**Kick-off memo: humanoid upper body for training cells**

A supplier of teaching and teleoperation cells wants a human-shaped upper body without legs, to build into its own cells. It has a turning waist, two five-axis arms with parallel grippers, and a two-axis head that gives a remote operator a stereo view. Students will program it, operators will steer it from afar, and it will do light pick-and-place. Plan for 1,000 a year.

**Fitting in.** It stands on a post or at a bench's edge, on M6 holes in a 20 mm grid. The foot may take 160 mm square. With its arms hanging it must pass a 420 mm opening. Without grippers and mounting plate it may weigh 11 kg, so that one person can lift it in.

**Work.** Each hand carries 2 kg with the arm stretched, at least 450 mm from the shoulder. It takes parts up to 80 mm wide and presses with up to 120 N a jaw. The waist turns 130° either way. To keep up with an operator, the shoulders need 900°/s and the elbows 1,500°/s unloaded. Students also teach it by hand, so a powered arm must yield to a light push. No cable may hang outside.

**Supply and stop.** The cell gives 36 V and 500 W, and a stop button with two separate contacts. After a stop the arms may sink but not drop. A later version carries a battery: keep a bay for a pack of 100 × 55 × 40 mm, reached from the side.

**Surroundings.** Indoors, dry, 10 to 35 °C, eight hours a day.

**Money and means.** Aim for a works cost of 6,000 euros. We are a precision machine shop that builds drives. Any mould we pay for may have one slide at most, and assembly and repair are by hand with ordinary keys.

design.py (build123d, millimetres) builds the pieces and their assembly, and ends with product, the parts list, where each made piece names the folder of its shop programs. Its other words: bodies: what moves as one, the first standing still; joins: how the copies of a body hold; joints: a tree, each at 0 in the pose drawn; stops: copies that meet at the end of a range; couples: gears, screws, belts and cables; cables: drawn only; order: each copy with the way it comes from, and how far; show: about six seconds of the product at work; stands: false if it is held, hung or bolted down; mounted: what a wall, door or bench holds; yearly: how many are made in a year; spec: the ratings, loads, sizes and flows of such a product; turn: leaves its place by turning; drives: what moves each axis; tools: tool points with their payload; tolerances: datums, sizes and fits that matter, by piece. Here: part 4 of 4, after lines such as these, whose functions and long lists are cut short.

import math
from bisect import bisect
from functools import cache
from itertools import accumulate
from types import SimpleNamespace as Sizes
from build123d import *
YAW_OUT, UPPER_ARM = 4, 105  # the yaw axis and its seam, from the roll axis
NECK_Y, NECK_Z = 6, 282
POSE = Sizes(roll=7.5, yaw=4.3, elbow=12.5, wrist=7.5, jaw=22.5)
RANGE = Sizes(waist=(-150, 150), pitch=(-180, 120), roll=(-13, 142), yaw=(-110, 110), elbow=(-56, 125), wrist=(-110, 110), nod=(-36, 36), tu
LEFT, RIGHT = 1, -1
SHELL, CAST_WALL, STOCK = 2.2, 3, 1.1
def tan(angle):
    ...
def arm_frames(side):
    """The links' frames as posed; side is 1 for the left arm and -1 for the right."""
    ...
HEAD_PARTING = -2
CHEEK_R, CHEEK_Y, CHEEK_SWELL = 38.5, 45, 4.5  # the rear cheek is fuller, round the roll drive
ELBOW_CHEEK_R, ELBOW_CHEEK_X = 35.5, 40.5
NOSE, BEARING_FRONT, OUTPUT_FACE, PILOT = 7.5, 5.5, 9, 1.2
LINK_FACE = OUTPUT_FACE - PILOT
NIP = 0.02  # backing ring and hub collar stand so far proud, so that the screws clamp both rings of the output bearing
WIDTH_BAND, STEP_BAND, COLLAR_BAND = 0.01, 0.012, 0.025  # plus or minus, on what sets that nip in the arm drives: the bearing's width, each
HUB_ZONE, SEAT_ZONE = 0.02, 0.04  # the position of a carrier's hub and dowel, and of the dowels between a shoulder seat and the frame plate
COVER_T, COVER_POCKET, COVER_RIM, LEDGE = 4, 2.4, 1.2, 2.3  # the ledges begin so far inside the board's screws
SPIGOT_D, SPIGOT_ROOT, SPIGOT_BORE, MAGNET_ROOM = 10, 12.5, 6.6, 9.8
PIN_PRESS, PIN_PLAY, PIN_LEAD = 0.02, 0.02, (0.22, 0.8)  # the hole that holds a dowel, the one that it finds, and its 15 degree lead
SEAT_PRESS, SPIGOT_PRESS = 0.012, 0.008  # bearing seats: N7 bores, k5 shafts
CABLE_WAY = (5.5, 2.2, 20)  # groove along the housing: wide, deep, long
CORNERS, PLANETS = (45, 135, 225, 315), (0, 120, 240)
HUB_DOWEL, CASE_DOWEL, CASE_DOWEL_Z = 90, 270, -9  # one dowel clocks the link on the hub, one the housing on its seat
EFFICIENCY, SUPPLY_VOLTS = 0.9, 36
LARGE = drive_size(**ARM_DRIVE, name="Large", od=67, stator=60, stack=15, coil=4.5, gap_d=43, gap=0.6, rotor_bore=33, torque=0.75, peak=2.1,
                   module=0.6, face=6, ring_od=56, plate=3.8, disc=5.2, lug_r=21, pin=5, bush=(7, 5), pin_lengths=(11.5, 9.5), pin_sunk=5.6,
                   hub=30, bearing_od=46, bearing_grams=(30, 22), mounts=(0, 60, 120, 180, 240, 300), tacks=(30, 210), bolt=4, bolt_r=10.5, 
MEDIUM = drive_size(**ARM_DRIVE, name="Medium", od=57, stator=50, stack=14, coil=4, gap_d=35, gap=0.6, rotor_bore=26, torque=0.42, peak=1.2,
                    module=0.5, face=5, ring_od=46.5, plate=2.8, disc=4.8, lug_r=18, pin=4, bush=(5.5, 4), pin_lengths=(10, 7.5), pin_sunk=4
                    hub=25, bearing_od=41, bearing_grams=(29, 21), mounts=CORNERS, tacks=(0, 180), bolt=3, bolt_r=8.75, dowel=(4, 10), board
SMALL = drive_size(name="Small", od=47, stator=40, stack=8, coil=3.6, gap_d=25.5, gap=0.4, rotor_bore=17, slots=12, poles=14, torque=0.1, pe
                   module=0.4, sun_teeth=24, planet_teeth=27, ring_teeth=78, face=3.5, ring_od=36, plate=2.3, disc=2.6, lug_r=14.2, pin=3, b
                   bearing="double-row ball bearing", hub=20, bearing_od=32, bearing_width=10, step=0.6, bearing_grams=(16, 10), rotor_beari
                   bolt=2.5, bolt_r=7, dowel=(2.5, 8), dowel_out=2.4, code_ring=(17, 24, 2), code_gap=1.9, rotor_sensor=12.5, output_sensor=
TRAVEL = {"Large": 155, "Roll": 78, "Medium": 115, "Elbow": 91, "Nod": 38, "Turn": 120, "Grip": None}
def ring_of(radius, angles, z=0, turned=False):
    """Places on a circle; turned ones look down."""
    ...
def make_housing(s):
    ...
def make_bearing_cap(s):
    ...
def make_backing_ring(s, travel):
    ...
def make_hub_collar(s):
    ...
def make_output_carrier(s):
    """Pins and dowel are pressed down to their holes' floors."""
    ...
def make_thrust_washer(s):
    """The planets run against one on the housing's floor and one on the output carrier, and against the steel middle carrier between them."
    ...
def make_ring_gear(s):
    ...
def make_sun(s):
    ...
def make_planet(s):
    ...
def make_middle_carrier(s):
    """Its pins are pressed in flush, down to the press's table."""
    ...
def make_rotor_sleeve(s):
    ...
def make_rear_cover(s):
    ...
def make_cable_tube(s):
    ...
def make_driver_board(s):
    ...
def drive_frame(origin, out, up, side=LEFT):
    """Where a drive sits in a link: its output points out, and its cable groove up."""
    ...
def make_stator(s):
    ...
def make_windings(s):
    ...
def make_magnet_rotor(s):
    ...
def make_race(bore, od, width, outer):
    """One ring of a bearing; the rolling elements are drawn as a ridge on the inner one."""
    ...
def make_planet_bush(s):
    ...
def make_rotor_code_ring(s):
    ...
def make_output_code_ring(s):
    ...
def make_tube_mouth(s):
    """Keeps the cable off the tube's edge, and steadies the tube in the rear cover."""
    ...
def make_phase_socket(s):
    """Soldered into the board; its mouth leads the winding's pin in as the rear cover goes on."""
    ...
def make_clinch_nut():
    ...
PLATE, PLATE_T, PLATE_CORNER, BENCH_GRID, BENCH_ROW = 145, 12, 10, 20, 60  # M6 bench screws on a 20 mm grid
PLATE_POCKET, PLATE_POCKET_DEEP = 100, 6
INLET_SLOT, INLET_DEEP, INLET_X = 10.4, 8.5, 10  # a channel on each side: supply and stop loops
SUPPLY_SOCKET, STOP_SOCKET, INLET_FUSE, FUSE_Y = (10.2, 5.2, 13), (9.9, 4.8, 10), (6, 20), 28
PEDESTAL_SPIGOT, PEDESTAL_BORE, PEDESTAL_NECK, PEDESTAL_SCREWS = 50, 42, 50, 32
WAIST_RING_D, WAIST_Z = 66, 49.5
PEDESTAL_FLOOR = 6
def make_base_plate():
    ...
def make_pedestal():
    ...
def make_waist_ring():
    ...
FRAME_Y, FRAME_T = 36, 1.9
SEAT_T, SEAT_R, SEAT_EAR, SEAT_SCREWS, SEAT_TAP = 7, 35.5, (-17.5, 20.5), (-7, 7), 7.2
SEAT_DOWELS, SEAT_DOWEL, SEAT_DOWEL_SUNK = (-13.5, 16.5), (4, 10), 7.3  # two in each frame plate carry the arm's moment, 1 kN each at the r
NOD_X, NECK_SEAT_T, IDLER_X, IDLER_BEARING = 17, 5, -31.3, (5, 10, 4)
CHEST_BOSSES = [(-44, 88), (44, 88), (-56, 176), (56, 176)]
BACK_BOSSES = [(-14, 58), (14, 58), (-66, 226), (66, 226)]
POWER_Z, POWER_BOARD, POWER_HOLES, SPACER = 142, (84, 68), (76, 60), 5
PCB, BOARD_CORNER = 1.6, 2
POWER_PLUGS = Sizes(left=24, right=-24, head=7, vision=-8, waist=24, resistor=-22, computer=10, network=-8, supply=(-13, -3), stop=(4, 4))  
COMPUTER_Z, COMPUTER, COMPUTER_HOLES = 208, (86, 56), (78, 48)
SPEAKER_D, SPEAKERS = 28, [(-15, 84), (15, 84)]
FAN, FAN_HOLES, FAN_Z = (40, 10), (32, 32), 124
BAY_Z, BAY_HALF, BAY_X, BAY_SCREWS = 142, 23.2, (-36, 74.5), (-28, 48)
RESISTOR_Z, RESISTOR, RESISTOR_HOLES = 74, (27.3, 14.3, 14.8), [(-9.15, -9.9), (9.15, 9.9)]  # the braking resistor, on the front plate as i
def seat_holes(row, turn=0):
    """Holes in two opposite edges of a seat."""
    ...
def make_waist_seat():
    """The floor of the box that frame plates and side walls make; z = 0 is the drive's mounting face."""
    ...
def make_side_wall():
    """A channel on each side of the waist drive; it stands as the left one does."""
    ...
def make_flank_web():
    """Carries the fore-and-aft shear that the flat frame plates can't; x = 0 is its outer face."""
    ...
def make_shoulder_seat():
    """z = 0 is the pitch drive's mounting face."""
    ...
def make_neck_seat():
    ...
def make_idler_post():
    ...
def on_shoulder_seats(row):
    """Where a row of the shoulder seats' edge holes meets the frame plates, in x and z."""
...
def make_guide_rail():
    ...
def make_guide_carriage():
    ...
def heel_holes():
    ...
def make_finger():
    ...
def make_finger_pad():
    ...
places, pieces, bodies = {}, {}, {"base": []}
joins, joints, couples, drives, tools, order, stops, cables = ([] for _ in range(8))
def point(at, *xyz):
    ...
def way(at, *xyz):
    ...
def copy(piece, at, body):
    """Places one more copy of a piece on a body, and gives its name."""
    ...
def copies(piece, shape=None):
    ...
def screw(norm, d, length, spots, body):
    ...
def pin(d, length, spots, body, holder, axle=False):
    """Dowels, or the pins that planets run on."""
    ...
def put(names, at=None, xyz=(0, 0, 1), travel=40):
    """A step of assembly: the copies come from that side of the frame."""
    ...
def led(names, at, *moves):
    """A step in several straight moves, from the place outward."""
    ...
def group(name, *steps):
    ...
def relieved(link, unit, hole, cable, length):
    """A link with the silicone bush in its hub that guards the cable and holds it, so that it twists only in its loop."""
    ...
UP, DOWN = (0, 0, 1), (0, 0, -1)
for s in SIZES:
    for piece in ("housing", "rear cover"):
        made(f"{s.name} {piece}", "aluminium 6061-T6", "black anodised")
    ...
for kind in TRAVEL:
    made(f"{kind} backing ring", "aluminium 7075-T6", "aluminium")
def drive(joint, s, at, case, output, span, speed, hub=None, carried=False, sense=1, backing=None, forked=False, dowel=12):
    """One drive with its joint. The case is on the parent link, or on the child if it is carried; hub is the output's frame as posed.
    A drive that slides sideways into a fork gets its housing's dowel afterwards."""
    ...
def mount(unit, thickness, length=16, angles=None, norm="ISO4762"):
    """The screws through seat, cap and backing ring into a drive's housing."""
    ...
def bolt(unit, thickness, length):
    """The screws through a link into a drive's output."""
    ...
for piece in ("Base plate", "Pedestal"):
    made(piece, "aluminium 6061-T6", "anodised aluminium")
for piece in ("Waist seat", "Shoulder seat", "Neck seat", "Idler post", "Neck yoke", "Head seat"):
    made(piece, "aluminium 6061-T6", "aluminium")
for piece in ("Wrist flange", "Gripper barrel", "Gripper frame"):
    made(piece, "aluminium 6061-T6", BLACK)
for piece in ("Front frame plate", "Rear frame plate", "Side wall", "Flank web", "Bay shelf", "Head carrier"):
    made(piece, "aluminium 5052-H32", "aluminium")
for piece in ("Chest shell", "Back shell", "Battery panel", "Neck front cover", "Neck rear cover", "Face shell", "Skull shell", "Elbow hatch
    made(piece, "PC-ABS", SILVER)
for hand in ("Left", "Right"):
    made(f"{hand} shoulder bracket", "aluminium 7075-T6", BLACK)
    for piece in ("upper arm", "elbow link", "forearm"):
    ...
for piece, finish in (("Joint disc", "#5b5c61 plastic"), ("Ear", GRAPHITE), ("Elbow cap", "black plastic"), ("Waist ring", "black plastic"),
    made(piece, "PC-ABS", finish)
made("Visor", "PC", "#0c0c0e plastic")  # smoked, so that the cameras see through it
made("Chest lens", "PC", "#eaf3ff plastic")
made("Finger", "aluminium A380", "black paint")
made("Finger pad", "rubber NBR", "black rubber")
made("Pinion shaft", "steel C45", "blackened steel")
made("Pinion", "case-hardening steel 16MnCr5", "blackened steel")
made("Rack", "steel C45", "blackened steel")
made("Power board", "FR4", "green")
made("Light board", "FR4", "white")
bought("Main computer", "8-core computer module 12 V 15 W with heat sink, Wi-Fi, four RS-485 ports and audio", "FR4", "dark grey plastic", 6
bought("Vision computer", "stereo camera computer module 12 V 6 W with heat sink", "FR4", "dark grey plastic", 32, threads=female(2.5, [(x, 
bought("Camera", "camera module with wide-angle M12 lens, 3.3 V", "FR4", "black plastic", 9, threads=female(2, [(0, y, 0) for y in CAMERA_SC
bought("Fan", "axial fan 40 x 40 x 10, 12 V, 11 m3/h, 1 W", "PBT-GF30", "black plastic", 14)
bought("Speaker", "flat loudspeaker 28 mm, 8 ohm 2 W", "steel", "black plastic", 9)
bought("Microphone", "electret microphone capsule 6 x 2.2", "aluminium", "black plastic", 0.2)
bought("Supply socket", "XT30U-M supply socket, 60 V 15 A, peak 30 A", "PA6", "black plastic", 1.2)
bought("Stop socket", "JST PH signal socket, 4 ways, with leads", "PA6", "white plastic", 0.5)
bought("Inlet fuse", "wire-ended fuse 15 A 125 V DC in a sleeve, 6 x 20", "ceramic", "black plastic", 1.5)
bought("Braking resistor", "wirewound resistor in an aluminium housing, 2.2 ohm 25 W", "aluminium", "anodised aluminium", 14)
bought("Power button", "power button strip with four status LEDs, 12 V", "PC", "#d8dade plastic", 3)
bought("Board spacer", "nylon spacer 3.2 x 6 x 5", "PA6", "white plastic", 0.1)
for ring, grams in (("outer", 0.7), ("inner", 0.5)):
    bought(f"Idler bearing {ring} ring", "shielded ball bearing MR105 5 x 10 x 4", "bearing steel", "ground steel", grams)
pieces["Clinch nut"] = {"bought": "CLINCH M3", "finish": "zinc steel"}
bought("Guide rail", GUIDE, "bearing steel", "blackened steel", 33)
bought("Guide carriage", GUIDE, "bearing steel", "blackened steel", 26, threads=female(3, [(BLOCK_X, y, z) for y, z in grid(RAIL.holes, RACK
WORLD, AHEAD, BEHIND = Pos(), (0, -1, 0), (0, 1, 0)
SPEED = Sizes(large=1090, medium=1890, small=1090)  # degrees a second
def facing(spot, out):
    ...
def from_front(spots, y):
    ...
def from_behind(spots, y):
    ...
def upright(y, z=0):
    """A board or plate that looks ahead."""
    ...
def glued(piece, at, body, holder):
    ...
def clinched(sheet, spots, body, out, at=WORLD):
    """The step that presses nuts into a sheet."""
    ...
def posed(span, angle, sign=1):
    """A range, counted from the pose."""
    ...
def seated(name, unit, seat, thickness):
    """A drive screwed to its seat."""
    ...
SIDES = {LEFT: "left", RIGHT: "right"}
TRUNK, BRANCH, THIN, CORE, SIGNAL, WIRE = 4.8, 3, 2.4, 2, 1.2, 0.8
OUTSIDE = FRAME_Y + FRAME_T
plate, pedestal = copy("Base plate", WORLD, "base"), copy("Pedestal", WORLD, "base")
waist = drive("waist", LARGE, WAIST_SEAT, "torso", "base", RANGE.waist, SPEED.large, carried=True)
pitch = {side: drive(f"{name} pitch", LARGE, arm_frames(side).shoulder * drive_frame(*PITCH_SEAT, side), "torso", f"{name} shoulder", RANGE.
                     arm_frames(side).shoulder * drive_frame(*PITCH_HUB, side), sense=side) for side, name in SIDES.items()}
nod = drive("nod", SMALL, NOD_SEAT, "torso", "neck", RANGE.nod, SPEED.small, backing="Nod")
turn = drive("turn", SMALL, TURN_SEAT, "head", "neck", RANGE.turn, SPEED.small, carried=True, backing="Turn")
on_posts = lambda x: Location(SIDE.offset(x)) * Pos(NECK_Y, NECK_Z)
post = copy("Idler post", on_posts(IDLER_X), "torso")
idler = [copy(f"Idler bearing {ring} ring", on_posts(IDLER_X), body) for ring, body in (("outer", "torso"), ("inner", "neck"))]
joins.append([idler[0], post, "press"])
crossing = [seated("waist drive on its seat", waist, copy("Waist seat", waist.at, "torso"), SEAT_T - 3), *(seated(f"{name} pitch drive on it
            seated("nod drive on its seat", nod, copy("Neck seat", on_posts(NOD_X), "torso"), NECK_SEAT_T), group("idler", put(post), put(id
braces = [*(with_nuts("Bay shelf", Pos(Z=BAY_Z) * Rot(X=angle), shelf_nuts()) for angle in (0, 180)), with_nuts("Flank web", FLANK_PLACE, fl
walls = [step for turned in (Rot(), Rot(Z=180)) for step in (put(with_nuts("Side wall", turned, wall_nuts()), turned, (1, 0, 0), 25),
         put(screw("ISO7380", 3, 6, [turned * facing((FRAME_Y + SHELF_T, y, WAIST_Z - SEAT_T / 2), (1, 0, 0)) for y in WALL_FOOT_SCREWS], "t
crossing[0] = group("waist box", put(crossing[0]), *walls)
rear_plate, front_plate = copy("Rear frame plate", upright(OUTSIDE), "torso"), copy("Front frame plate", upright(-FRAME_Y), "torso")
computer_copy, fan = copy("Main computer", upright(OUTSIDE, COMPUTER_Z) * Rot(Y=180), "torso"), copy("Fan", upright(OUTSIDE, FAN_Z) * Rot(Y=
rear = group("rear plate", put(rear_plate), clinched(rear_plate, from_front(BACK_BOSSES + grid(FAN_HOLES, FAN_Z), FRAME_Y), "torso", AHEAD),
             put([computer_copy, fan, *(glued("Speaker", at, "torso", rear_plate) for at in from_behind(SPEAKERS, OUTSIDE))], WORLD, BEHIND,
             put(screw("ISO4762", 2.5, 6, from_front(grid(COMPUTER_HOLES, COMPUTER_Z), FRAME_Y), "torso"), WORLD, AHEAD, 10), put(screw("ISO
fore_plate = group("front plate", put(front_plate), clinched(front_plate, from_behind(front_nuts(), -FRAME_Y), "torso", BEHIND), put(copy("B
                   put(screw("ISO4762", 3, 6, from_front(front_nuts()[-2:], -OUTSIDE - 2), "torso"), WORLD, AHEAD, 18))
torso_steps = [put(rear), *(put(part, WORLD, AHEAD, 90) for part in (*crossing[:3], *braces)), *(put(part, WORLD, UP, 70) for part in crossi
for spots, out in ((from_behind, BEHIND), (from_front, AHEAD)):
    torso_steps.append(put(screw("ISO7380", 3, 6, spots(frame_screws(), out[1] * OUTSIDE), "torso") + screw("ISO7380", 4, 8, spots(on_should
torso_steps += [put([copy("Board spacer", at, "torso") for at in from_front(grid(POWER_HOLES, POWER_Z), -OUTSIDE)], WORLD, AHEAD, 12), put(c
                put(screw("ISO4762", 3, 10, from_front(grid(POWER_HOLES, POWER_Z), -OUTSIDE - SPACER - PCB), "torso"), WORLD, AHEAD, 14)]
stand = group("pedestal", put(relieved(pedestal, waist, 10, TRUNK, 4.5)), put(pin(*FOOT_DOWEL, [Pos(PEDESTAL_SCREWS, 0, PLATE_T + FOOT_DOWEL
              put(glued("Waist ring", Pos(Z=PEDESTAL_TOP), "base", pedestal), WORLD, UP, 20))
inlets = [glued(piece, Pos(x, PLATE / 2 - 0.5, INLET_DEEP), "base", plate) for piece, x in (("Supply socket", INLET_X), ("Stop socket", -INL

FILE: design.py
FUSE_X, FUSE_Z = INLET_X + (INLET_SLOT - INLET_FUSE[0]) / 2 - 0.1, INLET_DEEP - INLET_FUSE[0] / 2
foot = group("plate", put(plate), put([*inlets, glued("Inlet fuse", facing((FUSE_X, FUSE_Y, FUSE_Z), BEHIND), "base", plate)], WORLD, DOWN, 12))
torso_steps += [put(stand, WORLD, DOWN, 30), bolt(waist, PEDESTAL_FLOOR, 14), put(foot, WORLD, DOWN, 20), put(screw("ISO4762", 4, 14, ring_of(PEDESTAL_SCREWS, CORNERS, PLATE_POCKET_DEEP, turned=True), "base"), WORLD, DOWN, 20)]

# ---------------------------------------------------------------- neck and head
yoke, carrier = copy("Neck yoke", WORLD, "neck"), copy("Head carrier", WORLD, "head")
neck = group("neck", put(seated("turn drive on its seat", turn, copy("Head seat", TURN_SEAT, "head"), NECK_SEAT_T)), put(relieved(yoke, turn, 8, 2 * THIN, 4.5), WORLD, DOWN, 20), bolt(turn, YOKE_T, 10))
idler_pin = pin(IDLER_BEARING[0], 10, [on_posts(YOKE_IDLER[1])], "neck", yoke)
joins.append([idler[1], idler_pin[0], "press"])
torso_steps += [led(neck, WORLD, (2.5, 0, 0), (0, 0, 70)), bolt(nod, YOKE_HUB, 10), put(idler_pin, WORLD, (-1, 0, 0), 14)]

chest, back, panel = (copy(piece, WORLD, "torso") for piece in ("Chest shell", "Back shell", "Battery panel"))
breast = group("chest", put(chest), put([glued("Chest lens", WORLD, "torso", chest), *(glued("Microphone", facing((x, y, MICROPHONE_Z), BEHIND), "torso", chest) for x, y in MICROPHONES)], WORLD, BEHIND, 70),
               put(copy("Light board", upright(LIGHT_Y, LIGHT_Z), "torso"), WORLD, BEHIND, 60), put(screw("TAPPING", 2.2, 9.5, from_behind([(x, LIGHT_Z + z) for x, z in LIGHT_HOLES], LIGHT_Y), "torso"), WORLD, BEHIND, 60))
latches = [glued("Panel latch", Pos(x, LATCH_Y, BAY_Z) * Rot(X=angle), "torso", panel) for x, angle in zip(LATCH_X, (0, 180))]
joins.extend([latch, shelf, "snap"] for latch, shelf in zip(latches, ("Bay shelf-1", "Bay shelf-2")))
hatch = group("battery panel", put(panel), put([*latches, glued("Power button", WORLD, "torso", panel)], WORLD, (-1, 0, 0), 30))
torso_steps += [put(breast, WORLD, AHEAD, 90), put(screw("TAPPING", 2.9, 13, from_behind(CHEST_BOSSES, -FRAME_Y), "torso"), WORLD, BEHIND, 100),
                put(back, WORLD, BEHIND, 90), put(screw("ISO4762", 3, 6, from_behind(BACK_BOSSES, OUTSIDE + SHELL), "torso"), WORLD, BEHIND, 40), put(hatch, WORLD, (1, 0, 0), 45)]
for piece, spots, out in (("Neck front cover", from_front, AHEAD), ("Neck rear cover", from_behind, BEHIND)):
    torso_steps += [put(copy(piece, WORLD, "neck"), WORLD, out, 70), put(screw("ISO4762", 2, 6, spots([(x, YOKE_SCREW_Z) for x in YOKE_SCREWS], NECK_Y + out[1] * (YOKE_HALF + SHELL)), "neck"), WORLD, out, 30)]

face, skull = copy("Face shell", WORLD, "head"), copy("Skull shell", WORLD, "head")
cameras = [copy("Camera", upright(CARRIER_FRONT - FRAME_T, CAMERA_Z) * Pos(side * CAMERA_X, 0), "head") for side in SIDES]
eyes = group("head carrier", put(carrier), clinched(carrier, from_front(SKULL_SCREWS, CARRIER_BACK), "head", AHEAD),
             put(cameras, WORLD, AHEAD, 15), put(screw("ISO4762", 2, 6, from_behind([(side * CAMERA_X, CAMERA_Z + z) for side in SIDES for z in CAMERA_SCREWS], CARRIER_FRONT), "head"), WORLD, BEHIND, 10),
             put(copy("Vision computer", Pos(0, NECK_Y, CARRIER_TOP + FRAME_T), "head"), WORLD, UP, 15), put(screw("ISO4762", 2.5, 6, [facing((x, y, CARRIER_TOP), DOWN) for x, y in grid(VISION_HOLES, NECK_Y)], "head"), WORLD, DOWN, 10))
torso_steps += [put(eyes, WORLD, UP, 70), *(put(screw("ISO7380", 3, 6, [facing((x, y + out[1] * FRAME_T, TURN_Z - NECK_SEAT_T / 2), out) for x in CARRIER_SCREWS], "head"), WORLD, out, 10) for y, out in ((CARRIER_FRONT, AHEAD), (CARRIER_BACK, BEHIND))),
                put(skull, WORLD, BEHIND, 90), put(screw("ISO4762", 3, 6, from_behind(SKULL_SCREWS, CARRIER_BACK + FRAME_T + SHELL), "head"), WORLD, BEHIND, 40),
                put(group("face", put(face), put(glued("Visor", WORLD, "head", face), WORLD, AHEAD, 25)), WORLD, AHEAD, 90), put(screw("TAPPING", 2.2, 13, from_front(head_screws(), HEAD_PARTING - 16 - SHELL), "head"), WORLD, AHEAD, 55),
                *(put(glued("Ear", ear_place(side), "head", skull), ear_place(side), UP, 15) for side in SIDES)]


# ---------------------------------------------------------------- arms and grippers
def gripper(name, at, body):
    """Gives the drive, the barrel with all in it, and the steps that follow once it is on the flange."""
    travel = RANGE.jaw[1] - POSE.jaw
    ratio = math.radians(PINION_R)
    grip = drive(f"{name} grip", SMALL, at * Pos(Z=GRIP_Z), body, f"{name} pinion", (-round(travel / ratio, 2), round(travel / ratio, 2)), SPEED.small, backing="Grip", dowel=16)
    drives[-1]["peak"] = round(2 * GRIP_FORCE * PINION_R / 1000, 2)
    shaft, pinion = copy("Pinion shaft", grip.at, grip.output), copy("Pinion", at * Pos(Z=RACK_Z - RACK_WIDE / 2), grip.output)
    barrel_unit = group(f"{name} gripper", put(copy("Gripper barrel", at, body)), put(grip.unit, at, DOWN, 65), put(copy("Gripper frame", at, body), at, UP, 20), mount(grip, BARREL_FLOOR + CROSS_T, 20),
                        put(shaft, at, UP, 30), bolt(grip, PINION_FLANGE, 8), put(pinion, at, UP, 20), put(screw("ISO7380", 4, 6, [grip.at * Pos(Z=PINION_SEAT + PINION_WIDE - PINION_SINK[1])], grip.output), at, UP, 12))
    slides, fingers, pads = [], [], []
    for jaw, side in ((f"{name} lower jaw", at), (f"{name} upper jaw", at * Rot(Z=180))):
        rack, rail, carriage = copy("Rack", side, jaw), copy("Guide rail", side, jaw), copy("Guide carriage", side, body)
        rail_screws = [{**put(screw("ISO4762", 3, 6, [side * facing((RAIL_X + RAIL.high - RAIL.sink, y, RACK_Z), (1, 0, 0)) for y in RAIL.screws if y * end > 0], jaw), side, (1, 0, 0), 12),
                        "aside": {carriage: way(side, 0, -15 * end, 0)}} for end in (1, -1)]
        slide = group(jaw + " slide", put(rack), put([rail, carriage], side, (1, 0, 0), 15), *rail_screws)
        slides += [put(slide, side, UP, 30), put(screw("ISO4762", 3, 6, [side * facing((CROSS_X - BLOCK_SINK[1], y, z), (1, 0, 0)) for y, z in block_screws()], body), side, (1, 0, 0), 12)]
        root = side * Pos(0, FINGER_Y, JAW_Z)
        finger = copy("Finger", root, jaw)
        pads.append(glued("Finger pad", root * Location(Plane((0, 0, 0), x_dir=(-1, 0, 0), z_dir=BEHIND)), jaw, finger))
        tip = group(jaw + " finger", put(finger), put(pads[-1], side, BEHIND, 10))
        fingers += [put(tip, side, UP, 80), put(screw("ISO4762", 2.5, 8, [root * p for p in heel_holes()], jaw), side, UP, 14)]
        joints.append({"name": jaw, "type": "slide", "on": body, "moves": jaw, "at": point(side, RAIL_X + RAIL.high / 2, 0, RACK_Z), "axis": way(side, 0, 1, 0), "range": [-travel, POSE.jaw]})
        couples.append({"follows": jaw, "drive": f"{name} grip", "ratio": ratio, "between": [rack, pinion]})
        stops.append({"joint": jaw, "at": -travel, "between": [rack, carriage]})
    stops.extend({"joint": f"{name} {jaw} jaw", "at": POSE.jaw, "between": pads} for jaw in ("lower", "upper"))
    tools.append({"on": finger, "at": point(at, 0, 0, JAW_Z + FINGER_ROWS[-2][0]), "payload_kg": 2})
    return grip, barrel_unit, slides + fingers


def arm(side):
    """One arm, built aside from the upper arm down; gives its drives and the steps that put it on the shoulder."""
    name, f = SIDES[side], arm_frames(side)
    shoulder, upper, link, fore, hand = (f"{name} {part}" for part in ("shoulder", "upper arm", "elbow link", "forearm", "hand"))
    own = lambda piece, at, body: copy(f"{name.title()} {piece}", at, body)
    seat = lambda at, place: at * drive_frame(*place, side)
    spots = lambda at, feet, out: [at * facing((side * x + out[0] * SHELL, y + out[1] * SHELL, z), out) for x, y, z in feet]
    outboard, inboard = (side, 0, 0), (-side, 0, 0)
    roll = drive(f"{name} roll", LARGE, seat(f.shoulder, ROLL_SEAT), shoulder, upper, posed(RANGE.roll, POSE.roll), SPEED.large, seat(f.upper, ROLL_HUB), sense=side, backing="Roll")
    yaw = drive(f"{name} yaw", MEDIUM, seat(f.upper, YAW_SEAT), upper, link, posed(RANGE.yaw, POSE.yaw), SPEED.medium, seat(f.elbow, YAW_HUB), sense=-side)
    elbow = drive(f"{name} elbow", MEDIUM, seat(f.elbow, ELBOW_SEAT), link, fore, posed(RANGE.elbow, POSE.elbow), SPEED.medium, seat(f.fore, ELBOW_HUB), sense=side, backing="Elbow")
    wrist = drive(f"{name} wrist", MEDIUM, seat(f.fore, WRIST_SEAT), fore, hand, posed(RANGE.wrist, POSE.wrist), SPEED.medium, seat(f.wrist, WRIST_HUB), sense=-side, forked=True)
    grip, barrel_unit, jaw_steps = gripper(name, f.hand, hand)

    upper_copy, fore_copy, flange = own("upper arm", f.upper, upper), own("forearm", f.fore, fore), copy("Wrist flange", seat(f.wrist, FLANGE_PLACE), hand)
    cones = [copy(f"Wrist cone {half}", f.wrist, hand) for half in "AB"]
    cap = copy("Elbow cap", f.elbow * Location(Plane(on_elbow_axis(side * DRUM_IN), x_dir=-Vector(ELBOW_SEAT[2]), z_dir=inboard)), link)
    link_copy = own("elbow link", f.elbow, link)
    joins.append([cap, link_copy, "glue"])  # cap, hatch and joint discs stick by adhesive tape, and are prised off for service
    lower = group(f"{name} forearm", put(fore_copy), led(wrist.unit, f.fore, (0, 1, 0), (-side * 1.5, 0.8, 0), (-side * 70, 0, 0)), wrist.dowel, mount(wrist, BULKHEAD, 16, [a for a in CORNERS if a != 90 + 45 * side]),
                  put(own("forearm cover", f.fore, fore), f.fore, inboard, 60), mount(wrist, FOREARM_TAB, 14, [90 + 45 * side]), put(screw("ISO4762", 2.5, 6, spots(f.fore, [FOREARM_SCREW], inboard), fore), f.fore, inboard, 40),
                  put(relieved(flange, wrist, 8, BRANCH, 5.5), wrist.at, UP, 20), bolt(wrist, SPOOL_FLOOR, 12),
                  put(cones[0], f.wrist, (1, 0, 0), 40), put(cones[1], f.wrist, (-1, 0, 0), 40), put(screw("TAPPING", 2.2, 9.5, [f.hand * p for p in ring_of(CONE_SCREW_R, CONE_SCREWS, SPOOL_FACE)], hand), f.hand, UP, 14),
                  put(barrel_unit, f.hand, UP, 20), put(screw("ISO4762", 2.5, 5, [f.hand * p for p in ring_of(FLANGE_SCREW_R, FLANGE_SCREWS, 2 * FLANGE_T - FLANGE_SINK[1])], hand), f.hand, UP, 12), *jaw_steps)
    limb = group(f"{name} arm", put(upper_copy), led(yaw.unit, f.upper, (0, 0, 14.5), (0, 80, 0)), mount(yaw, BULKHEAD), put(relieved(link_copy, yaw, 8, BRANCH, 5.5), yaw.at, UP, 20),
                 {**bolt(yaw, ELBOW_HUB_T, 12), "travel": 130}, put(glued("Elbow hatch", f.elbow, link, link_copy), f.elbow, DOWN, 25), put(elbow.unit, elbow.at, DOWN, 70), mount(elbow, BULKHEAD), put(cap, elbow.at, DOWN, 20),
                 put(lower, elbow.at, UP, 70), bolt(elbow, ELBOW_HUB_T, 12), put(glued("Joint disc", elbow.hub * Pos(Z=ELBOW_CHEEK_X - ELBOW_HUB[0][0] - DISC_SINK), fore, fore_copy), elbow.at, UP, 10))
    steps = [put(relieved(own("shoulder bracket", f.shoulder, shoulder), pitch[side], 10, BRANCH, 5.5), pitch[side].at, UP, 30), bolt(pitch[side], FOOT_T, 14), put(roll.unit, roll.at, DOWN, 70), mount(roll, ROLL_RING_T, norm="ISO7380"),
             put(own("shoulder front cover", f.shoulder, shoulder), f.shoulder, AHEAD, 60), put(own("shoulder rear cover", f.shoulder, shoulder), f.shoulder, BEHIND, 60),
             put(screw("TAPPING", 2.9, 22, spots(f.shoulder, [(LUG[0], LUG_HALF, LUG[1])], BEHIND), shoulder), f.shoulder, BEHIND, 45),
             put(limb, roll.at, UP, 120), bolt(roll, ROLL_HUB_T, 12), put(glued("Joint disc", roll.hub * Pos(Z=CHEEK_Y + ROLL_Y - DISC_SINK), upper, upper_copy), roll.at, UP, 10),
             put(own("upper arm cover", f.upper, upper), f.upper, BEHIND, 70), put(screw("ISO4762", 2.5, 6, spots(f.upper, UPPER_SCREWS, BEHIND), upper), f.upper, BEHIND, 40)]
    return Sizes(pitch=pitch[side], roll=roll, yaw=yaw, elbow=elbow, wrist=wrist, grip=grip, steps=steps)


arms = {side: arm(side) for side in SIDES}
order += torso_steps + arms[LEFT].steps + arms[RIGHT].steps


# ---------------------------------------------------------------- harness
# A cable is threaded before its joint is closed, and its crimped contacts are then housed; the plugs on it are not drawn
BEND = 3  # diameters


def lead(d, *legs, colour="black"):
    """A cable round its corners; a leg is a body, a frame, and the corners that lie in it."""
    on, corners = zip(*((body, Vector(point(at, *p))) for body, at, *spots in legs for p in spots))
    runs = [b - a for a, b in zip(corners, corners[1:])]
    wanted = [0, *(BEND * d * tan(a.get_angle(b) / 2) for a, b in zip(runs, runs[1:])), 0]
    share = [min(1, run.length / (a + b + 0.01)) for run, a, b in zip(runs, wanted, wanted[1:])]
    reach = [0, *(w * min(a, b) for w, a, b in zip(wanted[1:], share, share[1:])), 0]
    stations = []
    for k, run in enumerate(runs):
        ends = [(on[k], corners[k] + run.normalized() * reach[k]), (on[k + 1], corners[k + 1] - run.normalized() * reach[k + 1])]
        ends = ends if (ends[1][1] - ends[0][1]).length > 1 else ends[-1:] if k == len(runs) - 1 else ends[:1]
        stations += [[body, [round(v, 1) for v in p], [round(v, 3) for v in run.normalized()]] for body, p in ends]
    cables.append({"d": d, "finish": colour + " rubber", "through": [station for station, before in zip(stations, [None, *stations]) if station != before]})


def pair(apart, *corners):
    """A red and a black wire side by side, in the torso."""
    for colour, shift in (("red", 0.5), ("black", -0.5)):
        lead(WIRE, ("torso", Pos(Vector(apart) * shift), *corners), colour=colour)


def back_to_front(leg):
    return (*leg[:2], *leg[:1:-1])


def behind(unit, way, *corners):
    """Corners behind a drive, which count from its housing's rear face; way is the side of one of its two plugs."""
    return (unit.case, unit.at, *((x, way * y, unit.size.back - z) for x, y, z in corners))


def from_plug(unit, way, *corners):
    return behind(unit, way, (0, unit.size.plug_r, 1.8), *corners)


def to_plug(unit, way, *corners):
    return back_to_front(from_plug(unit, way, *corners))


def on_through(unit, way, aside):
    """From a plug round a loop behind the drive, which takes up the twist, and on through its tube."""
    r = BEND * BRANCH
    out = unit.size.plug_r + r
    loop = from_plug(unit, way, (0, out, COVER_T + 1.5), (2 * r * aside, out, r), (2 * r * aside, 0, r + 1.5), (0, 0, r + 1.5), (0, 0, -5))
    return loop, (unit.output, unit.at, (0, 0, OUTPUT_FACE))


def over_axis(unit):
    """Along the housing's groove, round its rear edge and in toward the axis. The link that the drive turns takes it on from the far side, so it only bends over the axis:
    it is longest in the middle of the range, and slacker toward both ends. Six flat wires, spliced on at the edge, feed the drive's plug."""
    s, level = unit.size, COVER_T + BRANCH / 2 + 0.3
    r = s.od / 2 + 0.3
    lead(SIGNAL, from_plug(unit, 1, (0, r - 3.3, 3.2)))
    return behind(unit, 1, (0, r - 0.8, 7 - CABLE_WAY[2]), (0, r, -4), (0, r, level), (0, 14, level))


def in_torso(*corners):
    return ("torso", WORLD, *corners)


def in_head(*corners):
    return ("head", WORLD, *corners)


BOARD_Y = -OUTSIDE - SPACER - PCB - 2.2  # of the plugs on the power board
BOARD_TOP, BOARD_FOOT, BOARD_SIDE = POWER_Z + POWER_BOARD[1] / 2, POWER_Z - POWER_BOARD[1] / 2, POWER_BOARD[0] / 2
PORT_X, PORT_Y = COMPUTER[0] / 2 - 0.5, OUTSIDE + 8.5  # of the main computer's sockets
SOCKET_Y, INLET_Z = -OUTSIDE - SPACER + 10.5, 3.2  # the mouths of the power board's rear sockets; the level of the wires under the plate
(supply_x, supply_z), (stop_x, stop_z) = ((x, POWER_Z + y) for x, y in (POWER_PLUGS.supply, POWER_PLUGS.stop))
in_base = lambda *corners: ("base", WORLD, *corners)
lead(CORE, in_base((INLET_X + 2.5, PLATE / 2 - SUPPLY_SOCKET[2] - 0.5, FUSE_Z), (FUSE_X, FUSE_Y + INLET_FUSE[1], FUSE_Z)), colour="red")
lead(CORE, in_base((INLET_X - 2.5, PLATE / 2 - SUPPLY_SOCKET[2] - 0.5, FUSE_Z), (INLET_X - 2.5, FUSE_Y + 8, INLET_Z), (FUSE_X - 3.5, FUSE_Y - 2, INLET_Z)))
lead(CORE, in_base((-INLET_X, PLATE / 2 - STOP_SOCKET[2] - 0.5, FUSE_Z), (-INLET_X, FUSE_Y + 10, INLET_Z), (FUSE_X - 4.5, FUSE_Y - 4, INLET_Z)))
lead(TRUNK, in_base((FUSE_X - 1, FUSE_Y, INLET_Z), (0, 0, INLET_Z), (0, 0, WAIST_Z)), in_torso((0, 0, 112), (0, 0, supply_z), (supply_x, -22, supply_z), (supply_x, SOCKET_Y, supply_z)))
lead(CORE, in_torso((-3, -9, supply_z + 1), (stop_x, -22, stop_z), (stop_x, SOCKET_Y - 6, stop_z)))  # the stop wires leave the trunk's wrap here
lead(BRANCH, in_torso((POWER_PLUGS.waist, BOARD_Y, BOARD_FOOT), (POWER_PLUGS.waist, BOARD_Y, 94), (17, -38, 94), (17, -30, 112), (38, -14, 113), (38, 0, 107)), to_plug(waist, 1))
for side, colour in ((-1, "red"), (1, "black")):
    x = POWER_PLUGS.resistor + 3 * side
    lead(CORE, in_torso((x, BOARD_Y, BOARD_FOOT), (x, BOARD_Y, 97 + 2 * side), (side * 31, BOARD_Y, 89), (side * 31, BOARD_Y, RESISTOR_Z), (side * 23, -OUTSIDE - RESISTOR[2] / 2, RESISTOR_Z)), colour=colour)
for side, limb in arms.items():
    f, name = arm_frames(side), SIDES[side]
    leg = lambda body, at, *corners: (f"{name} {body}", at, *((side * x, y, z) for x, y, z in corners))
    x = getattr(POWER_PLUGS, name)
    lead(BRANCH, in_torso((x, BOARD_Y, BOARD_TOP), (x, BOARD_Y, BOARD_TOP + 13)), to_plug(limb.pitch, -1, (0, 37, 6)))
    x, y, z = ROLL_FORK
    lead(BRANCH, *on_through(limb.pitch, 1, side), leg("shoulder", f.shoulder, (9, 0, 0), (15.5, 13, 5.5)), over_axis(limb.roll),
         leg("upper arm", f.upper, (x, y + 2, z + 3), (x, y + 2, z - 6), (YAW_OUT, 38, -47)), to_plug(limb.yaw, 1))
    x, y, z = ELBOW_FORK
    lead(BRANCH, *on_through(limb.yaw, -1, side), leg("elbow link", f.elbow, (0, 0, -30), (-3, 1, -54)), over_axis(limb.elbow),
         leg("forearm", f.fore, (-35.8, -17, -6.5), (-34.1, -28, -10.8), (x - 3, y, z), (-30, -55, -12), (-23, -56, 11)), to_plug(limb.wrist, 1))
    lead(BRANCH, *on_through(limb.wrist, -1, side), leg("hand", f.hand, (0, 0, -25), (0, 5, -2)), to_plug(limb.grip, 1, (0, 13, 6)))
lead(THIN, in_torso((POWER_PLUGS.head, BOARD_Y, BOARD_TOP), (POWER_PLUGS.head, BOARD_Y, 192), (3, -28, 205), (3, -28, 250), (-22, -24, 272)), to_plug(nod, -1, (0, 29, 1.8)))
# The two cables to the head lie in a bow, one behind the nod drive and one before it, which pays out as the head nods.
lead(THIN, from_plug(nod, 1, (0, 28, 1.8)), in_torso((12, 35, 283), (12, 29, 304), (1.25, NECK_Y + 10, 311)), ("neck", WORLD, (1.25, NECK_Y, 322), (1.25, NECK_Y, NECK_TOP)), in_head((1.25, NECK_Y, 380), (1.25, NECK_Y, 396)), to_plug(turn, 1, (0, 28, 1.8), (0, 28, 13.9)))
lead(THIN, in_torso((POWER_PLUGS.vision, BOARD_Y, BOARD_TOP), (POWER_PLUGS.vision, BOARD_Y, 192), (-1, -32, 207), (-1, -32, 250), (14, -32, 256), (14, -32, 276), (-14, -29, 282), (-14, -21, 303), (-1.25, NECK_Y - 10, 311)), ("neck", WORLD, (-1.25, NECK_Y, 322), (-1.25, NECK_Y, NECK_TOP)),
     in_head((-1.25, NECK_Y, 380), (-1.25, NECK_Y, 398), (-36, NECK_Y, 398), (-36, NECK_Y, 414.5), (-27.5, NECK_Y, 414.5)))
for d, plug, x, turn_up, port in ((BRANCH, POWER_PLUGS.computer, -72, (-54, PORT_Y, COMPUTER_Z - 8), -8), (THIN, POWER_PLUGS.network, -66, (-64, PORT_Y, COMPUTER_Z + 6), 6)):
    z = POWER_Z + plug
    lead(d, in_torso((-BOARD_SIDE, BOARD_Y, z), (x + 16, BOARD_Y, z), (x, -40, z), (x, 43 if d == BRANCH else 50, z), turn_up, (-PORT_X, PORT_Y, COMPUTER_Z + port)))
lead(SIGNAL, in_torso((BOARD_SIDE, BOARD_Y, POWER_Z), (56, BOARD_Y, POWER_Z), (69, -33, POWER_Z), (69, -20, POWER_Z), (GAUGE_X - 1.6, -20, POWER_Z)))
pair((0, 1, 0), (PORT_X, PORT_Y, COMPUTER_Z - 12), (48, PORT_Y, COMPUTER_Z - 12), (48, 43, 170), (30, 43, FAN_Z + 10), (FAN[0] / 2, 43, FAN_Z + 10))
for x, z in SPEAKERS:
    side = math.copysign(1, x)
    pair((0, 0.9, 0), (side * PORT_X, PORT_Y, COMPUTER_Z - 3), (side * 51, PORT_Y + 4, COMPUTER_Z - 3), (side * 48, 49, 170), (side * 36, 40, z + 6), (x + side * SPEAKER_D / 2, 39, z))
for (x, y), plug in zip(MICROPHONES, LIGHT_PLUGS):
    top = LIGHT_Z + LIGHT_BOARD[1] / 2
    pair((1, 0, 0), (plug, LIGHT_Y + 2.2, top), (plug, LIGHT_Y + 2.2, top + 5), (0.8 * x + 0.2 * plug, -40.2, MICROPHONE_Z - 5.5), (x, y + 1.6, MICROPHONE_Z - 3.3))
lead(BRANCH, in_torso((0, LIGHT_Y + 2.2, LIGHT_Z - LIGHT_BOARD[1] / 2), (0, LIGHT_Y + 2.2, 202), (0, 20, 174.5), (0, 44, 174.5), (56, PORT_Y, 174.5), (56, PORT_Y, COMPUTER_Z + 6), (PORT_X, PORT_Y, COMPUTER_Z + 6)))
for side in SIDES:
    lead(SIGNAL, in_head((side * CAMERA_X, CARRIER_FRONT - 6, CAMERA_Z + 10), (side * CAMERA_X, CARRIER_FRONT - 6, 400), (side * 33, -10, 414.5), (side * 33, NECK_Y - 8, 414.5), (side * 27.5, NECK_Y - 8, 414.5)))


if __name__ == "__main__":
    assembly = Compound(children=[
        *copies("Base plate", make_base_plate()),  # Base plate
        *copies("Pedestal", make_pedestal()),  # Pedestal
        *copies("Idler post", make_idler_post()),  # Idler post
        *copies("Idler bearing outer ring", make_race(*IDLER_BEARING, outer=True)),  # Idler bearing outer ring
        *copies("Idler bearing inner ring", make_race(*IDLER_BEARING, outer=False)),  # Idler bearing inner ring
        *copies("Waist seat", make_waist_seat()),  # Waist seat
        *copies("Shoulder seat", make_shoulder_seat()),  # Shoulder seat
        *copies("Neck seat", make_neck_seat()),  # Neck seat
        *copies("Bay shelf", make_bay_shelf()),  # Bay shelf
        *copies("Side wall", make_side_wall()),  # Side wall
        *copies("Flank web", make_flank_web()),  # Flank web
        *copies("Rear frame plate", make_rear_frame_plate()),  # Rear frame plate
        *copies("Front frame plate", make_front_frame_plate()),  # Front frame plate
        *copies("Main computer", make_main_computer()),  # Main computer
        *copies("Fan", make_fan()),  # Fan
        *copies("Clinch nut", make_clinch_nut()),  # Clinch nut
        *copies("Speaker", make_speaker()),  # Speaker
        *copies("Board spacer", make_board_spacer()),  # Board spacer
        *copies("Power board", make_power_board()),  # Power board
        *copies("Waist ring", make_waist_ring()),  # Waist ring
        *copies("Supply socket", make_supply_socket()),  # Supply socket
        *copies("Stop socket", make_stop_socket()),  # Stop socket
        *copies("Inlet fuse", make_inlet_fuse()),  # Inlet fuse
        *copies("Braking resistor", make_braking_resistor()),  # Braking resistor
        *copies("Neck yoke", make_neck_yoke()),  # Neck yoke
        *copies("Head carrier", make_head_carrier()),  # Head carrier
        *copies("Head seat", make_head_seat()),  # Head seat
        *copies("Chest shell", make_chest_shell()),  # Chest shell
        *copies("Back shell", make_back_shell()),  # Back shell
        *copies("Battery panel", make_battery_panel()),  # Battery panel
        *copies("Chest lens", make_chest_lens()),  # Chest lens
        *copies("Microphone", make_microphone()),  # Microphone
        *copies("Light board", make_light_board()),  # Light board

        *copies("Panel latch", make_panel_latch()),  # Panel latch
        *copies("Power button", make_power_button()),  # Power button
        *copies("Neck front cover", make_neck_front_cover()),  # Neck front cover
        *copies("Neck rear cover", make_neck_rear_cover()),  # Neck rear cover
        *copies("Face shell", make_face_shell()),  # Face shell
        *copies("Skull shell", make_skull_shell()),  # Skull shell
        *copies("Camera", make_camera()),  # Camera
        *copies("Vision computer", make_vision_computer()),  # Vision computer
        *copies("Visor", make_visor()),  # Visor
        *copies("Ear", make_ear()),  # Ear
        *copies("Pinion shaft", make_pinion_shaft()),  # Pinion shaft
        *copies("Pinion", make_pinion()),  # Pinion
        *copies("Gripper barrel", make_gripper_barrel()),  # Gripper barrel
        *copies("Gripper frame", make_gripper_frame()),  # Gripper frame
        *copies("Rack", make_rack()),  # Rack
        *copies("Guide rail", make_guide_rail()),  # Guide rail
        *copies("Guide carriage", make_guide_carriage()),  # Guide carriage
        *copies("Finger", make_finger()),  # Finger
        *copies("Finger pad", make_finger_pad()),  # Finger pad
        *copies("Left upper arm", make_upper_arm(LEFT)),  # Left upper arm
        *copies("Left forearm", make_forearm(LEFT)),  # Left forearm
        *copies("Wrist flange", make_wrist_flange()),  # Wrist flange
        *copies("Wrist cone A", make_wrist_cone_a()),  # Wrist cone A
        *copies("Wrist cone B", make_wrist_cone_b()),  # Wrist cone B
        *copies("Elbow cap", make_elbow_cap()),  # Elbow cap
        *copies("Elbow hatch", make_elbow_hatch()),  # Elbow hatch
        *copies("Left elbow link", make_elbow_link(LEFT)),  # Left elbow link
        *copies("Left forearm cover", make_forearm_cover(LEFT)),  # Left forearm cover
        *copies("Joint disc", make_joint_disc()),  # Joint disc
        *copies("Left shoulder bracket", make_shoulder_bracket(LEFT)),  # Left shoulder bracket
        *copies("Left shoulder front cover", make_shoulder_front_cover(LEFT)),  # Left shoulder front cover
        *copies("Left shoulder rear cover", make_shoulder_rear_cover(LEFT)),  # Left shoulder rear cover
        *copies("Left upper arm cover", make_upper_arm_cover(LEFT)),  # Left upper arm cover
        *copies("Right upper arm", make_upper_arm(RIGHT)),  # Right upper arm
        *copies("Right forearm", make_forearm(RIGHT)),  # Right forearm
        *copies("Right elbow link", make_elbow_link(RIGHT)),  # Right elbow link
        *copies("Right forearm cover", make_forearm_cover(RIGHT)),  # Right forearm cover
        *copies("Right shoulder bracket", make_shoulder_bracket(RIGHT)),  # Right shoulder bracket
        *copies("Right shoulder front cover", make_shoulder_front_cover(RIGHT)),  # Right shoulder front cover
        *copies("Right shoulder rear cover", make_shoulder_rear_cover(RIGHT)),  # Right shoulder rear cover
        *copies("Right upper arm cover", make_upper_arm_cover(RIGHT)),  # Right upper arm cover
        *copies("Large housing", make_housing(LARGE)),  # Large housing
        *copies("Large bearing cap", make_bearing_cap(LARGE)),  # Large bearing cap
        *copies("Large hub collar", make_hub_collar(LARGE)),  # Large hub collar
        *copies("Large output carrier", make_output_carrier(LARGE)),  # Large output carrier
        *copies("Large ring gear", make_ring_gear(LARGE)),  # Large ring gear
        *copies("Large middle carrier", make_middle_carrier(LARGE)),  # Large middle carrier
        *copies("Large sun", make_sun(LARGE)),  # Large sun
        *copies("Large planet", make_planet(LARGE)),  # Large planet
        *copies("Large planet bush", make_planet_bush(LARGE)),  # Large planet bush
        *copies("Large thrust washer", make_thrust_washer(LARGE)),  # Large thrust washer
        *copies("Large cable tube", make_cable_tube(LARGE)),  # Large cable tube
        *copies("Large stator", make_stator(LARGE)),  # Large stator
        *copies("Large windings", make_windings(LARGE)),  # Large windings
        *copies("Large magnet rotor", make_magnet_rotor(LARGE)),  # Large magnet rotor
        *copies("Large rotor sleeve", make_rotor_sleeve(LARGE)),  # Large rotor sleeve
        *copies("Large rear cover", make_rear_cover(LARGE)),  # Large rear cover
        *copies("Large driver board", make_driver_board(LARGE)),  # Large driver board
        *copies("Large bearing outer ring", make_race(LARGE.hub, LARGE.bearing_od, LARGE.bearing_width, outer=True)),  # Large bearing outer ring
        *copies("Large bearing inner ring", make_race(LARGE.hub, LARGE.bearing_od, LARGE.bearing_width, outer=False)),  # Large bearing inner ring
        *copies("Medium housing", make_housing(MEDIUM)),  # Medium housing
        *copies("Medium bearing cap", make_bearing_cap(MEDIUM)),  # Medium bearing cap
        *copies("Medium hub collar", make_hub_collar(MEDIUM)),  # Medium hub collar
        *copies("Medium output carrier", make_output_carrier(MEDIUM)),  # Medium output carrier
        *copies("Medium ring gear", make_ring_gear(MEDIUM)),  # Medium ring gear
        *copies("Medium middle carrier", make_middle_carrier(MEDIUM)),  # Medium middle carrier
        *copies("Medium sun", make_sun(MEDIUM)),  # Medium sun
        *copies("Medium planet", make_planet(MEDIUM)),  # Medium planet
        *copies("Medium planet bush", make_planet_bush(MEDIUM)),  # Medium planet bush
        *copies("Medium thrust washer", make_thrust_washer(MEDIUM)),  # Medium thrust washer
        *copies("Medium cable tube", make_cable_tube(MEDIUM)),  # Medium cable tube
        *copies("Medium stator", make_stator(MEDIUM)),  # Medium stator
        *copies("Medium windings", make_windings(MEDIUM)),  # Medium windings
        *copies("Medium magnet rotor", make_magnet_rotor(MEDIUM)),  # Medium magnet rotor
        *copies("Medium rotor sleeve", make_rotor_sleeve(MEDIUM)),  # Medium rotor sleeve
        *copies("Medium rear cover", make_rear_cover(MEDIUM)),  # Medium rear cover
        *copies("Medium driver board", make_driver_board(MEDIUM)),  # Medium driver board
        *copies("Medium bearing outer ring", make_race(MEDIUM.hub, MEDIUM.bearing_od, MEDIUM.bearing_width, outer=True)),  # Medium bearing outer ring
        *copies("Medium bearing inner ring", make_race(MEDIUM.hub, MEDIUM.bearing_od, MEDIUM.bearing_width, outer=False)),  # Medium bearing inner ring
        *copies("Small housing", make_housing(SMALL)),  # Small housing
        *copies("Small bearing cap", make_bearing_cap(SMALL)),  # Small bearing cap
        *copies("Small hub collar", make_hub_collar(SMALL)),  # Small hub collar
        *copies("Small output carrier", make_output_carrier(SMALL)),  # Small output carrier
        *copies("Small ring gear", make_ring_gear(SMALL)),  # Small ring gear
        *copies("Small middle carrier", make_middle_carrier(SMALL)),  # Small middle carrier
        *copies("Small sun", make_sun(SMALL)),  # Small sun
        *copies("Small planet", make_planet(SMALL)),  # Small planet
        *copies("Small planet bush", make_planet_bush(SMALL)),  # Small planet bush
        *copies("Small thrust washer", make_thrust_washer(SMALL)),  # Small thrust washer
        *copies("Small cable tube", make_cable_tube(SMALL)),  # Small cable tube
        *copies("Small stator", make_stator(SMALL)),  # Small stator
        *copies("Small windings", make_windings(SMALL)),  # Small windings
        *copies("Small magnet rotor", make_magnet_rotor(SMALL)),  # Small magnet rotor
        *copies("Small rotor sleeve", make_rotor_sleeve(SMALL)),  # Small rotor sleeve
        *copies("Small rear cover", make_rear_cover(SMALL)),  # Small rear cover
        *copies("Small driver board", make_driver_board(SMALL)),  # Small driver board
        *copies("Small bearing outer ring", make_race(SMALL.hub, SMALL.bearing_od, SMALL.bearing_width, outer=True)),  # Small bearing outer ring
        *copies("Small bearing inner ring", make_race(SMALL.hub, SMALL.bearing_od, SMALL.bearing_width, outer=False)),  # Small bearing inner ring
        *copies("Large backing ring", make_backing_ring(LARGE, TRAVEL["Large"])),  # Large backing ring
        *copies("Medium backing ring", make_backing_ring(MEDIUM, TRAVEL["Medium"])),  # Medium backing ring
        *copies("Roll backing ring", make_backing_ring(LARGE, TRAVEL["Roll"])),  # Roll backing ring
        *copies("Elbow backing ring", make_backing_ring(MEDIUM, TRAVEL["Elbow"])),  # Elbow backing ring
        *copies("Nod backing ring", make_backing_ring(SMALL, TRAVEL["Nod"])),  # Nod backing ring
        *copies("Turn backing ring", make_backing_ring(SMALL, TRAVEL["Turn"])),  # Turn backing ring
        *copies("Grip backing ring", make_backing_ring(SMALL, TRAVEL["Grip"])),  # Grip backing ring
        *copies("Rotor bearing 19 outer ring", make_race(SPIGOT_D, *LARGE.rotor_bearing, outer=True)),  # Rotor bearing 19 outer ring
        *copies("Rotor bearing 19 inner ring", make_race(SPIGOT_D, *LARGE.rotor_bearing, outer=False)),  # Rotor bearing 19 inner ring
        *copies("Rotor bearing 15 outer ring", make_race(SPIGOT_D, *SMALL.rotor_bearing, outer=True)),  # Rotor bearing 15 outer ring
        *copies("Rotor bearing 15 inner ring", make_race(SPIGOT_D, *SMALL.rotor_bearing, outer=False)),  # Rotor bearing 15 inner ring
        *copies("Rotor code ring 26", make_rotor_code_ring(LARGE)),  # Rotor code ring 26
        *copies("Rotor code ring 17", make_rotor_code_ring(SMALL)),  # Rotor code ring 17
        *copies("Output code ring 6", make_output_code_ring(LARGE)),  # Output code ring 6
        *copies("Output code ring 5", make_output_code_ring(MEDIUM)),  # Output code ring 5
        *copies("Tube mouth 6", make_tube_mouth(LARGE)),  # Tube mouth 6
        *copies("Tube mouth 5", make_tube_mouth(MEDIUM)),  # Tube mouth 5
        *copies("Phase socket 2", make_phase_socket(LARGE)),  # Phase socket 2
        *copies("Phase socket 1", make_phase_socket(SMALL)),  # Phase socket 1
        *copies("Button screw M3x6"),  # Button screw M3x6
        *copies("Button screw M3x16"),  # Button screw M3x16
        *copies("Button screw M4x6"),  # Button screw M4x6
        *copies("Button screw M4x8"),  # Button screw M4x8
        *copies("Cable bush 10x3"),  # Cable bush 10x3
        *copies("Cable bush 10x4.8"),  # Cable bush 10x4.8
        *copies("Cable bush 8x3"),  # Cable bush 8x3
        *copies("Cable bush 8x4.8"),  # Cable bush 8x4.8
        *copies("Cap screw M2.5x10"),  # Cap screw M2.5x10
        *copies("Cap screw M2.5x16"),  # Cap screw M2.5x16
        *copies("Cap screw M2.5x20"),  # Cap screw M2.5x20
        *copies("Cap screw M2.5x5"),  # Cap screw M2.5x5
        *copies("Cap screw M2.5x6"),  # Cap screw M2.5x6
        *copies("Cap screw M2.5x8"),  # Cap screw M2.5x8
        *copies("Cap screw M2x6"),  # Cap screw M2x6
        *copies("Cap screw M3x10"),  # Cap screw M3x10
        *copies("Cap screw M3x12"),  # Cap screw M3x12
        *copies("Cap screw M3x14"),  # Cap screw M3x14
        *copies("Cap screw M3x16"),  # Cap screw M3x16
        *copies("Cap screw M3x6"),  # Cap screw M3x6
        *copies("Cap screw M4x12"),  # Cap screw M4x12
        *copies("Cap screw M4x14"),  # Cap screw M4x14
        *copies("Dowel 2.5x12"),  # Dowel 2.5x12
        *copies("Dowel 2.5x16"),  # Dowel 2.5x16
        *copies("Dowel 2.5x8"),  # Dowel 2.5x8
        *copies("Dowel 3x12"),  # Dowel 3x12
        *copies("Dowel 4x10"),  # Dowel 4x10
        *copies("Dowel 5x10"),  # Dowel 5x10
        *copies("Pan screw M2x5"),  # Pan screw M2x5
        *copies("Pan screw M2x6"),  # Pan screw M2x6
        *copies("Pan screw M2x8"),  # Pan screw M2x8
        *copies("Planet pin 3x5.5"),  # Planet pin 3x5.5
        *copies("Planet pin 3x6"),  # Planet pin 3x6
        *copies("Planet pin 4x10"),  # Planet pin 4x10
        *copies("Planet pin 4x7.5"),  # Planet pin 4x7.5
        *copies("Planet pin 5x11.5"),  # Planet pin 5x11.5
        *copies("Planet pin 5x9.5"),  # Planet pin 5x9.5
        *copies("Tapping screw 2.2x13"),  # Tapping screw 2.2x13
        *copies("Tapping screw 2.2x9.5"),  # Tapping screw 2.2x9.5
        *copies("Tapping screw 2.9x13"),  # Tapping screw 2.9x13
        *copies("Tapping screw 2.9x22"),  # Tapping screw 2.9x22
    ])


def both(**moves):
    return {f"{name} {joint}": value for joint, value in moves.items() for name in SIDES.values()}


def in_piece(at, *xyz):
    return [round(v, 3) for v in (at * Pos(*xyz)).position]


def stepped(band, *faces):
    """Two faces of a turned piece, as y and z, which are held to each other."""
    points = [in_piece(WORLD, 0, y, z) for y, z in faces]
    return {"datums": points[:1], "features": [{"at": p, "place": band} for p in points]}


def pinned(zone, face, rounds):
    """Round features, by a point on each one's skin, which are held to the first."""
    return {"datums": [face, rounds[0]], "features": [{"at": p, "position": zone} for p in rounds]}


def carrier_tolerances(s):
    hub, dowel = in_piece(WORLD, (s.hub + SEAT_PRESS) / 2, 0, LINK_FACE), in_piece(Rot(Z=HUB_DOWEL), s.bolt_r, (s.dowel[0] - PIN_PRESS) / 2, LINK_FACE)
    return pinned(HUB_ZONE, [0, -s.bolt_r, OUTPUT_FACE], [hub, dowel])


def arm_drive_tolerances(s, *rings):
    rim, shoulder, carrier = s.bearing_od / 2 - 0.8, s.hub / 2 + 1, carrier_tolerances(s)
    carrier["features"] += stepped(STEP_BAND, (-s.bolt_r, OUTPUT_FACE), (-shoulder, s.bearing_back))["features"]
    return {f"{s.name} output carrier": carrier, f"{s.name} bearing cap": stepped(STEP_BAND, (s.mount_r, s.cap_back), (rim - 1, BEARING_FRONT)),
            f"{s.name} hub collar": stepped(COLLAR_BAND, (shoulder, BEARING_FRONT), (shoulder, LINK_FACE + NIP)),
            **{f"{ring} backing ring": stepped(STEP_BAND, (s.mount_r, s.cap_back - NIP), (rim, s.bearing_back)) for ring in rings}}


tolerances = {
    **arm_drive_tolerances(LARGE, "Large", "Roll"),
    **arm_drive_tolerances(MEDIUM, "Medium", "Elbow"),
    "Small output carrier": carrier_tolerances(SMALL),
    "Shoulder seat": pinned(SEAT_ZONE, [SEAT_R - 1, 0, 0], [in_piece(hole, (SEAT_DOWEL[0] - PIN_PRESS) / 2, 0, -SEAT_DOWEL_SUNK / 2) for hole in seat_holes(SEAT_DOWELS)]),
    **{f"{end} frame plate": pinned(SEAT_ZONE, [0, WAIST_Z, 0], [in_piece(Pos(x, y), (SEAT_DOWEL[0] + PIN_PLAY) / 2, 0, FRAME_T / 2) for x, y in on_shoulder_seats(SEAT_DOWELS)]) for end in ("Front", "Rear")},
}

product = {
    "name": "Dual-arm humanoid upper body",
    "yearly": 1000,
    "pieces": pieces,
    "bodies": bodies,
    "joins": joins,
    "joints": joints,  # the drivers keep the axes within these ranges; just beyond, a lug on each output carrier meets the stop in its backing ring
    "couples": couples,
    "stops": stops,
    "drives": drives,
    "tools": tools,
    "tolerances": tolerances,
    # Rails. 36 V, 14 A (25 A for a moment if nothing held the drives back), from the bench supply: base socket, 15 A fuse in the base, trunk cable, power board. The main computer holds the drives' sum to 420 W, so that with the 12 V rail the whole stays within the cell's 500 W.
    # Motor rail, 36 V: two switches in series on the power board, each in one of the external stop button's two loops (second socket, four wires in the trunk).
    #   They close only on the main computer's start and heartbeat. Over 42 V a chopper puts the braking energy into the resistor on the frame.
    #   Four branches with an RS-485 pair each, from driver board to driver board: waist, and each arm's pitch, roll, yaw, elbow, wrist, grip, on contacts of 13 A behind 10 A fuses; nod, turn on 6.5 A behind 3 A.
    #   The spare socket of a branch's last board takes a 120 ohm end plug, which is not drawn
    #   Each driver board feeds its motor's three pins (arms and waist: 15 A rated, 42 A peak), reads its encoders and its temperature, and makes its own 3.3 V. A gripper's current is limited to what gives 120 N a jaw.
    #   There are no holding brakes: when the rail dies, the boards of arms and waist short their windings, so that a loaded arm sinks at about 70 degrees a second.
    # 12 V, 5 A, from the power board's converter, ahead of the stop: behind 2 A the main computer, which feeds fan, speakers, light board and through that the four microphones;
    #   behind 1 A the vision computer, with its network pair, which feeds both cameras; behind 0.25 A the power button.
    "cables": cables,
    "order": order,
    "stands": False,
    "mounted": [plate],
    "show": [
        {"light": True, "move": {"waist": -35, "nod": 20, "turn": -25, **both(pitch=-40, roll=20, yaw=-25, elbow=25, wrist=70, grip=-160)}, "seconds": 1.5},
        {"move": both(grip=90), "seconds": 0.7},
        {"move": {"waist": 45, "nod": -12, "turn": 35, **both(pitch=-70, roll=45, yaw=10, elbow=-25, wrist=-60)}, "seconds": 2},
        {"move": both(grip=-160), "seconds": 0.6},
        {"move": {"waist": 0, "nod": 0, "turn": 0, **both(pitch=0, roll=0, yaw=0, elbow=0, wrist=0, grip=0)}, "seconds": 1.5},
    ],
    "spec": {"grams": 11000, "volts": SUPPLY_VOLTS, "watts": 500},
}
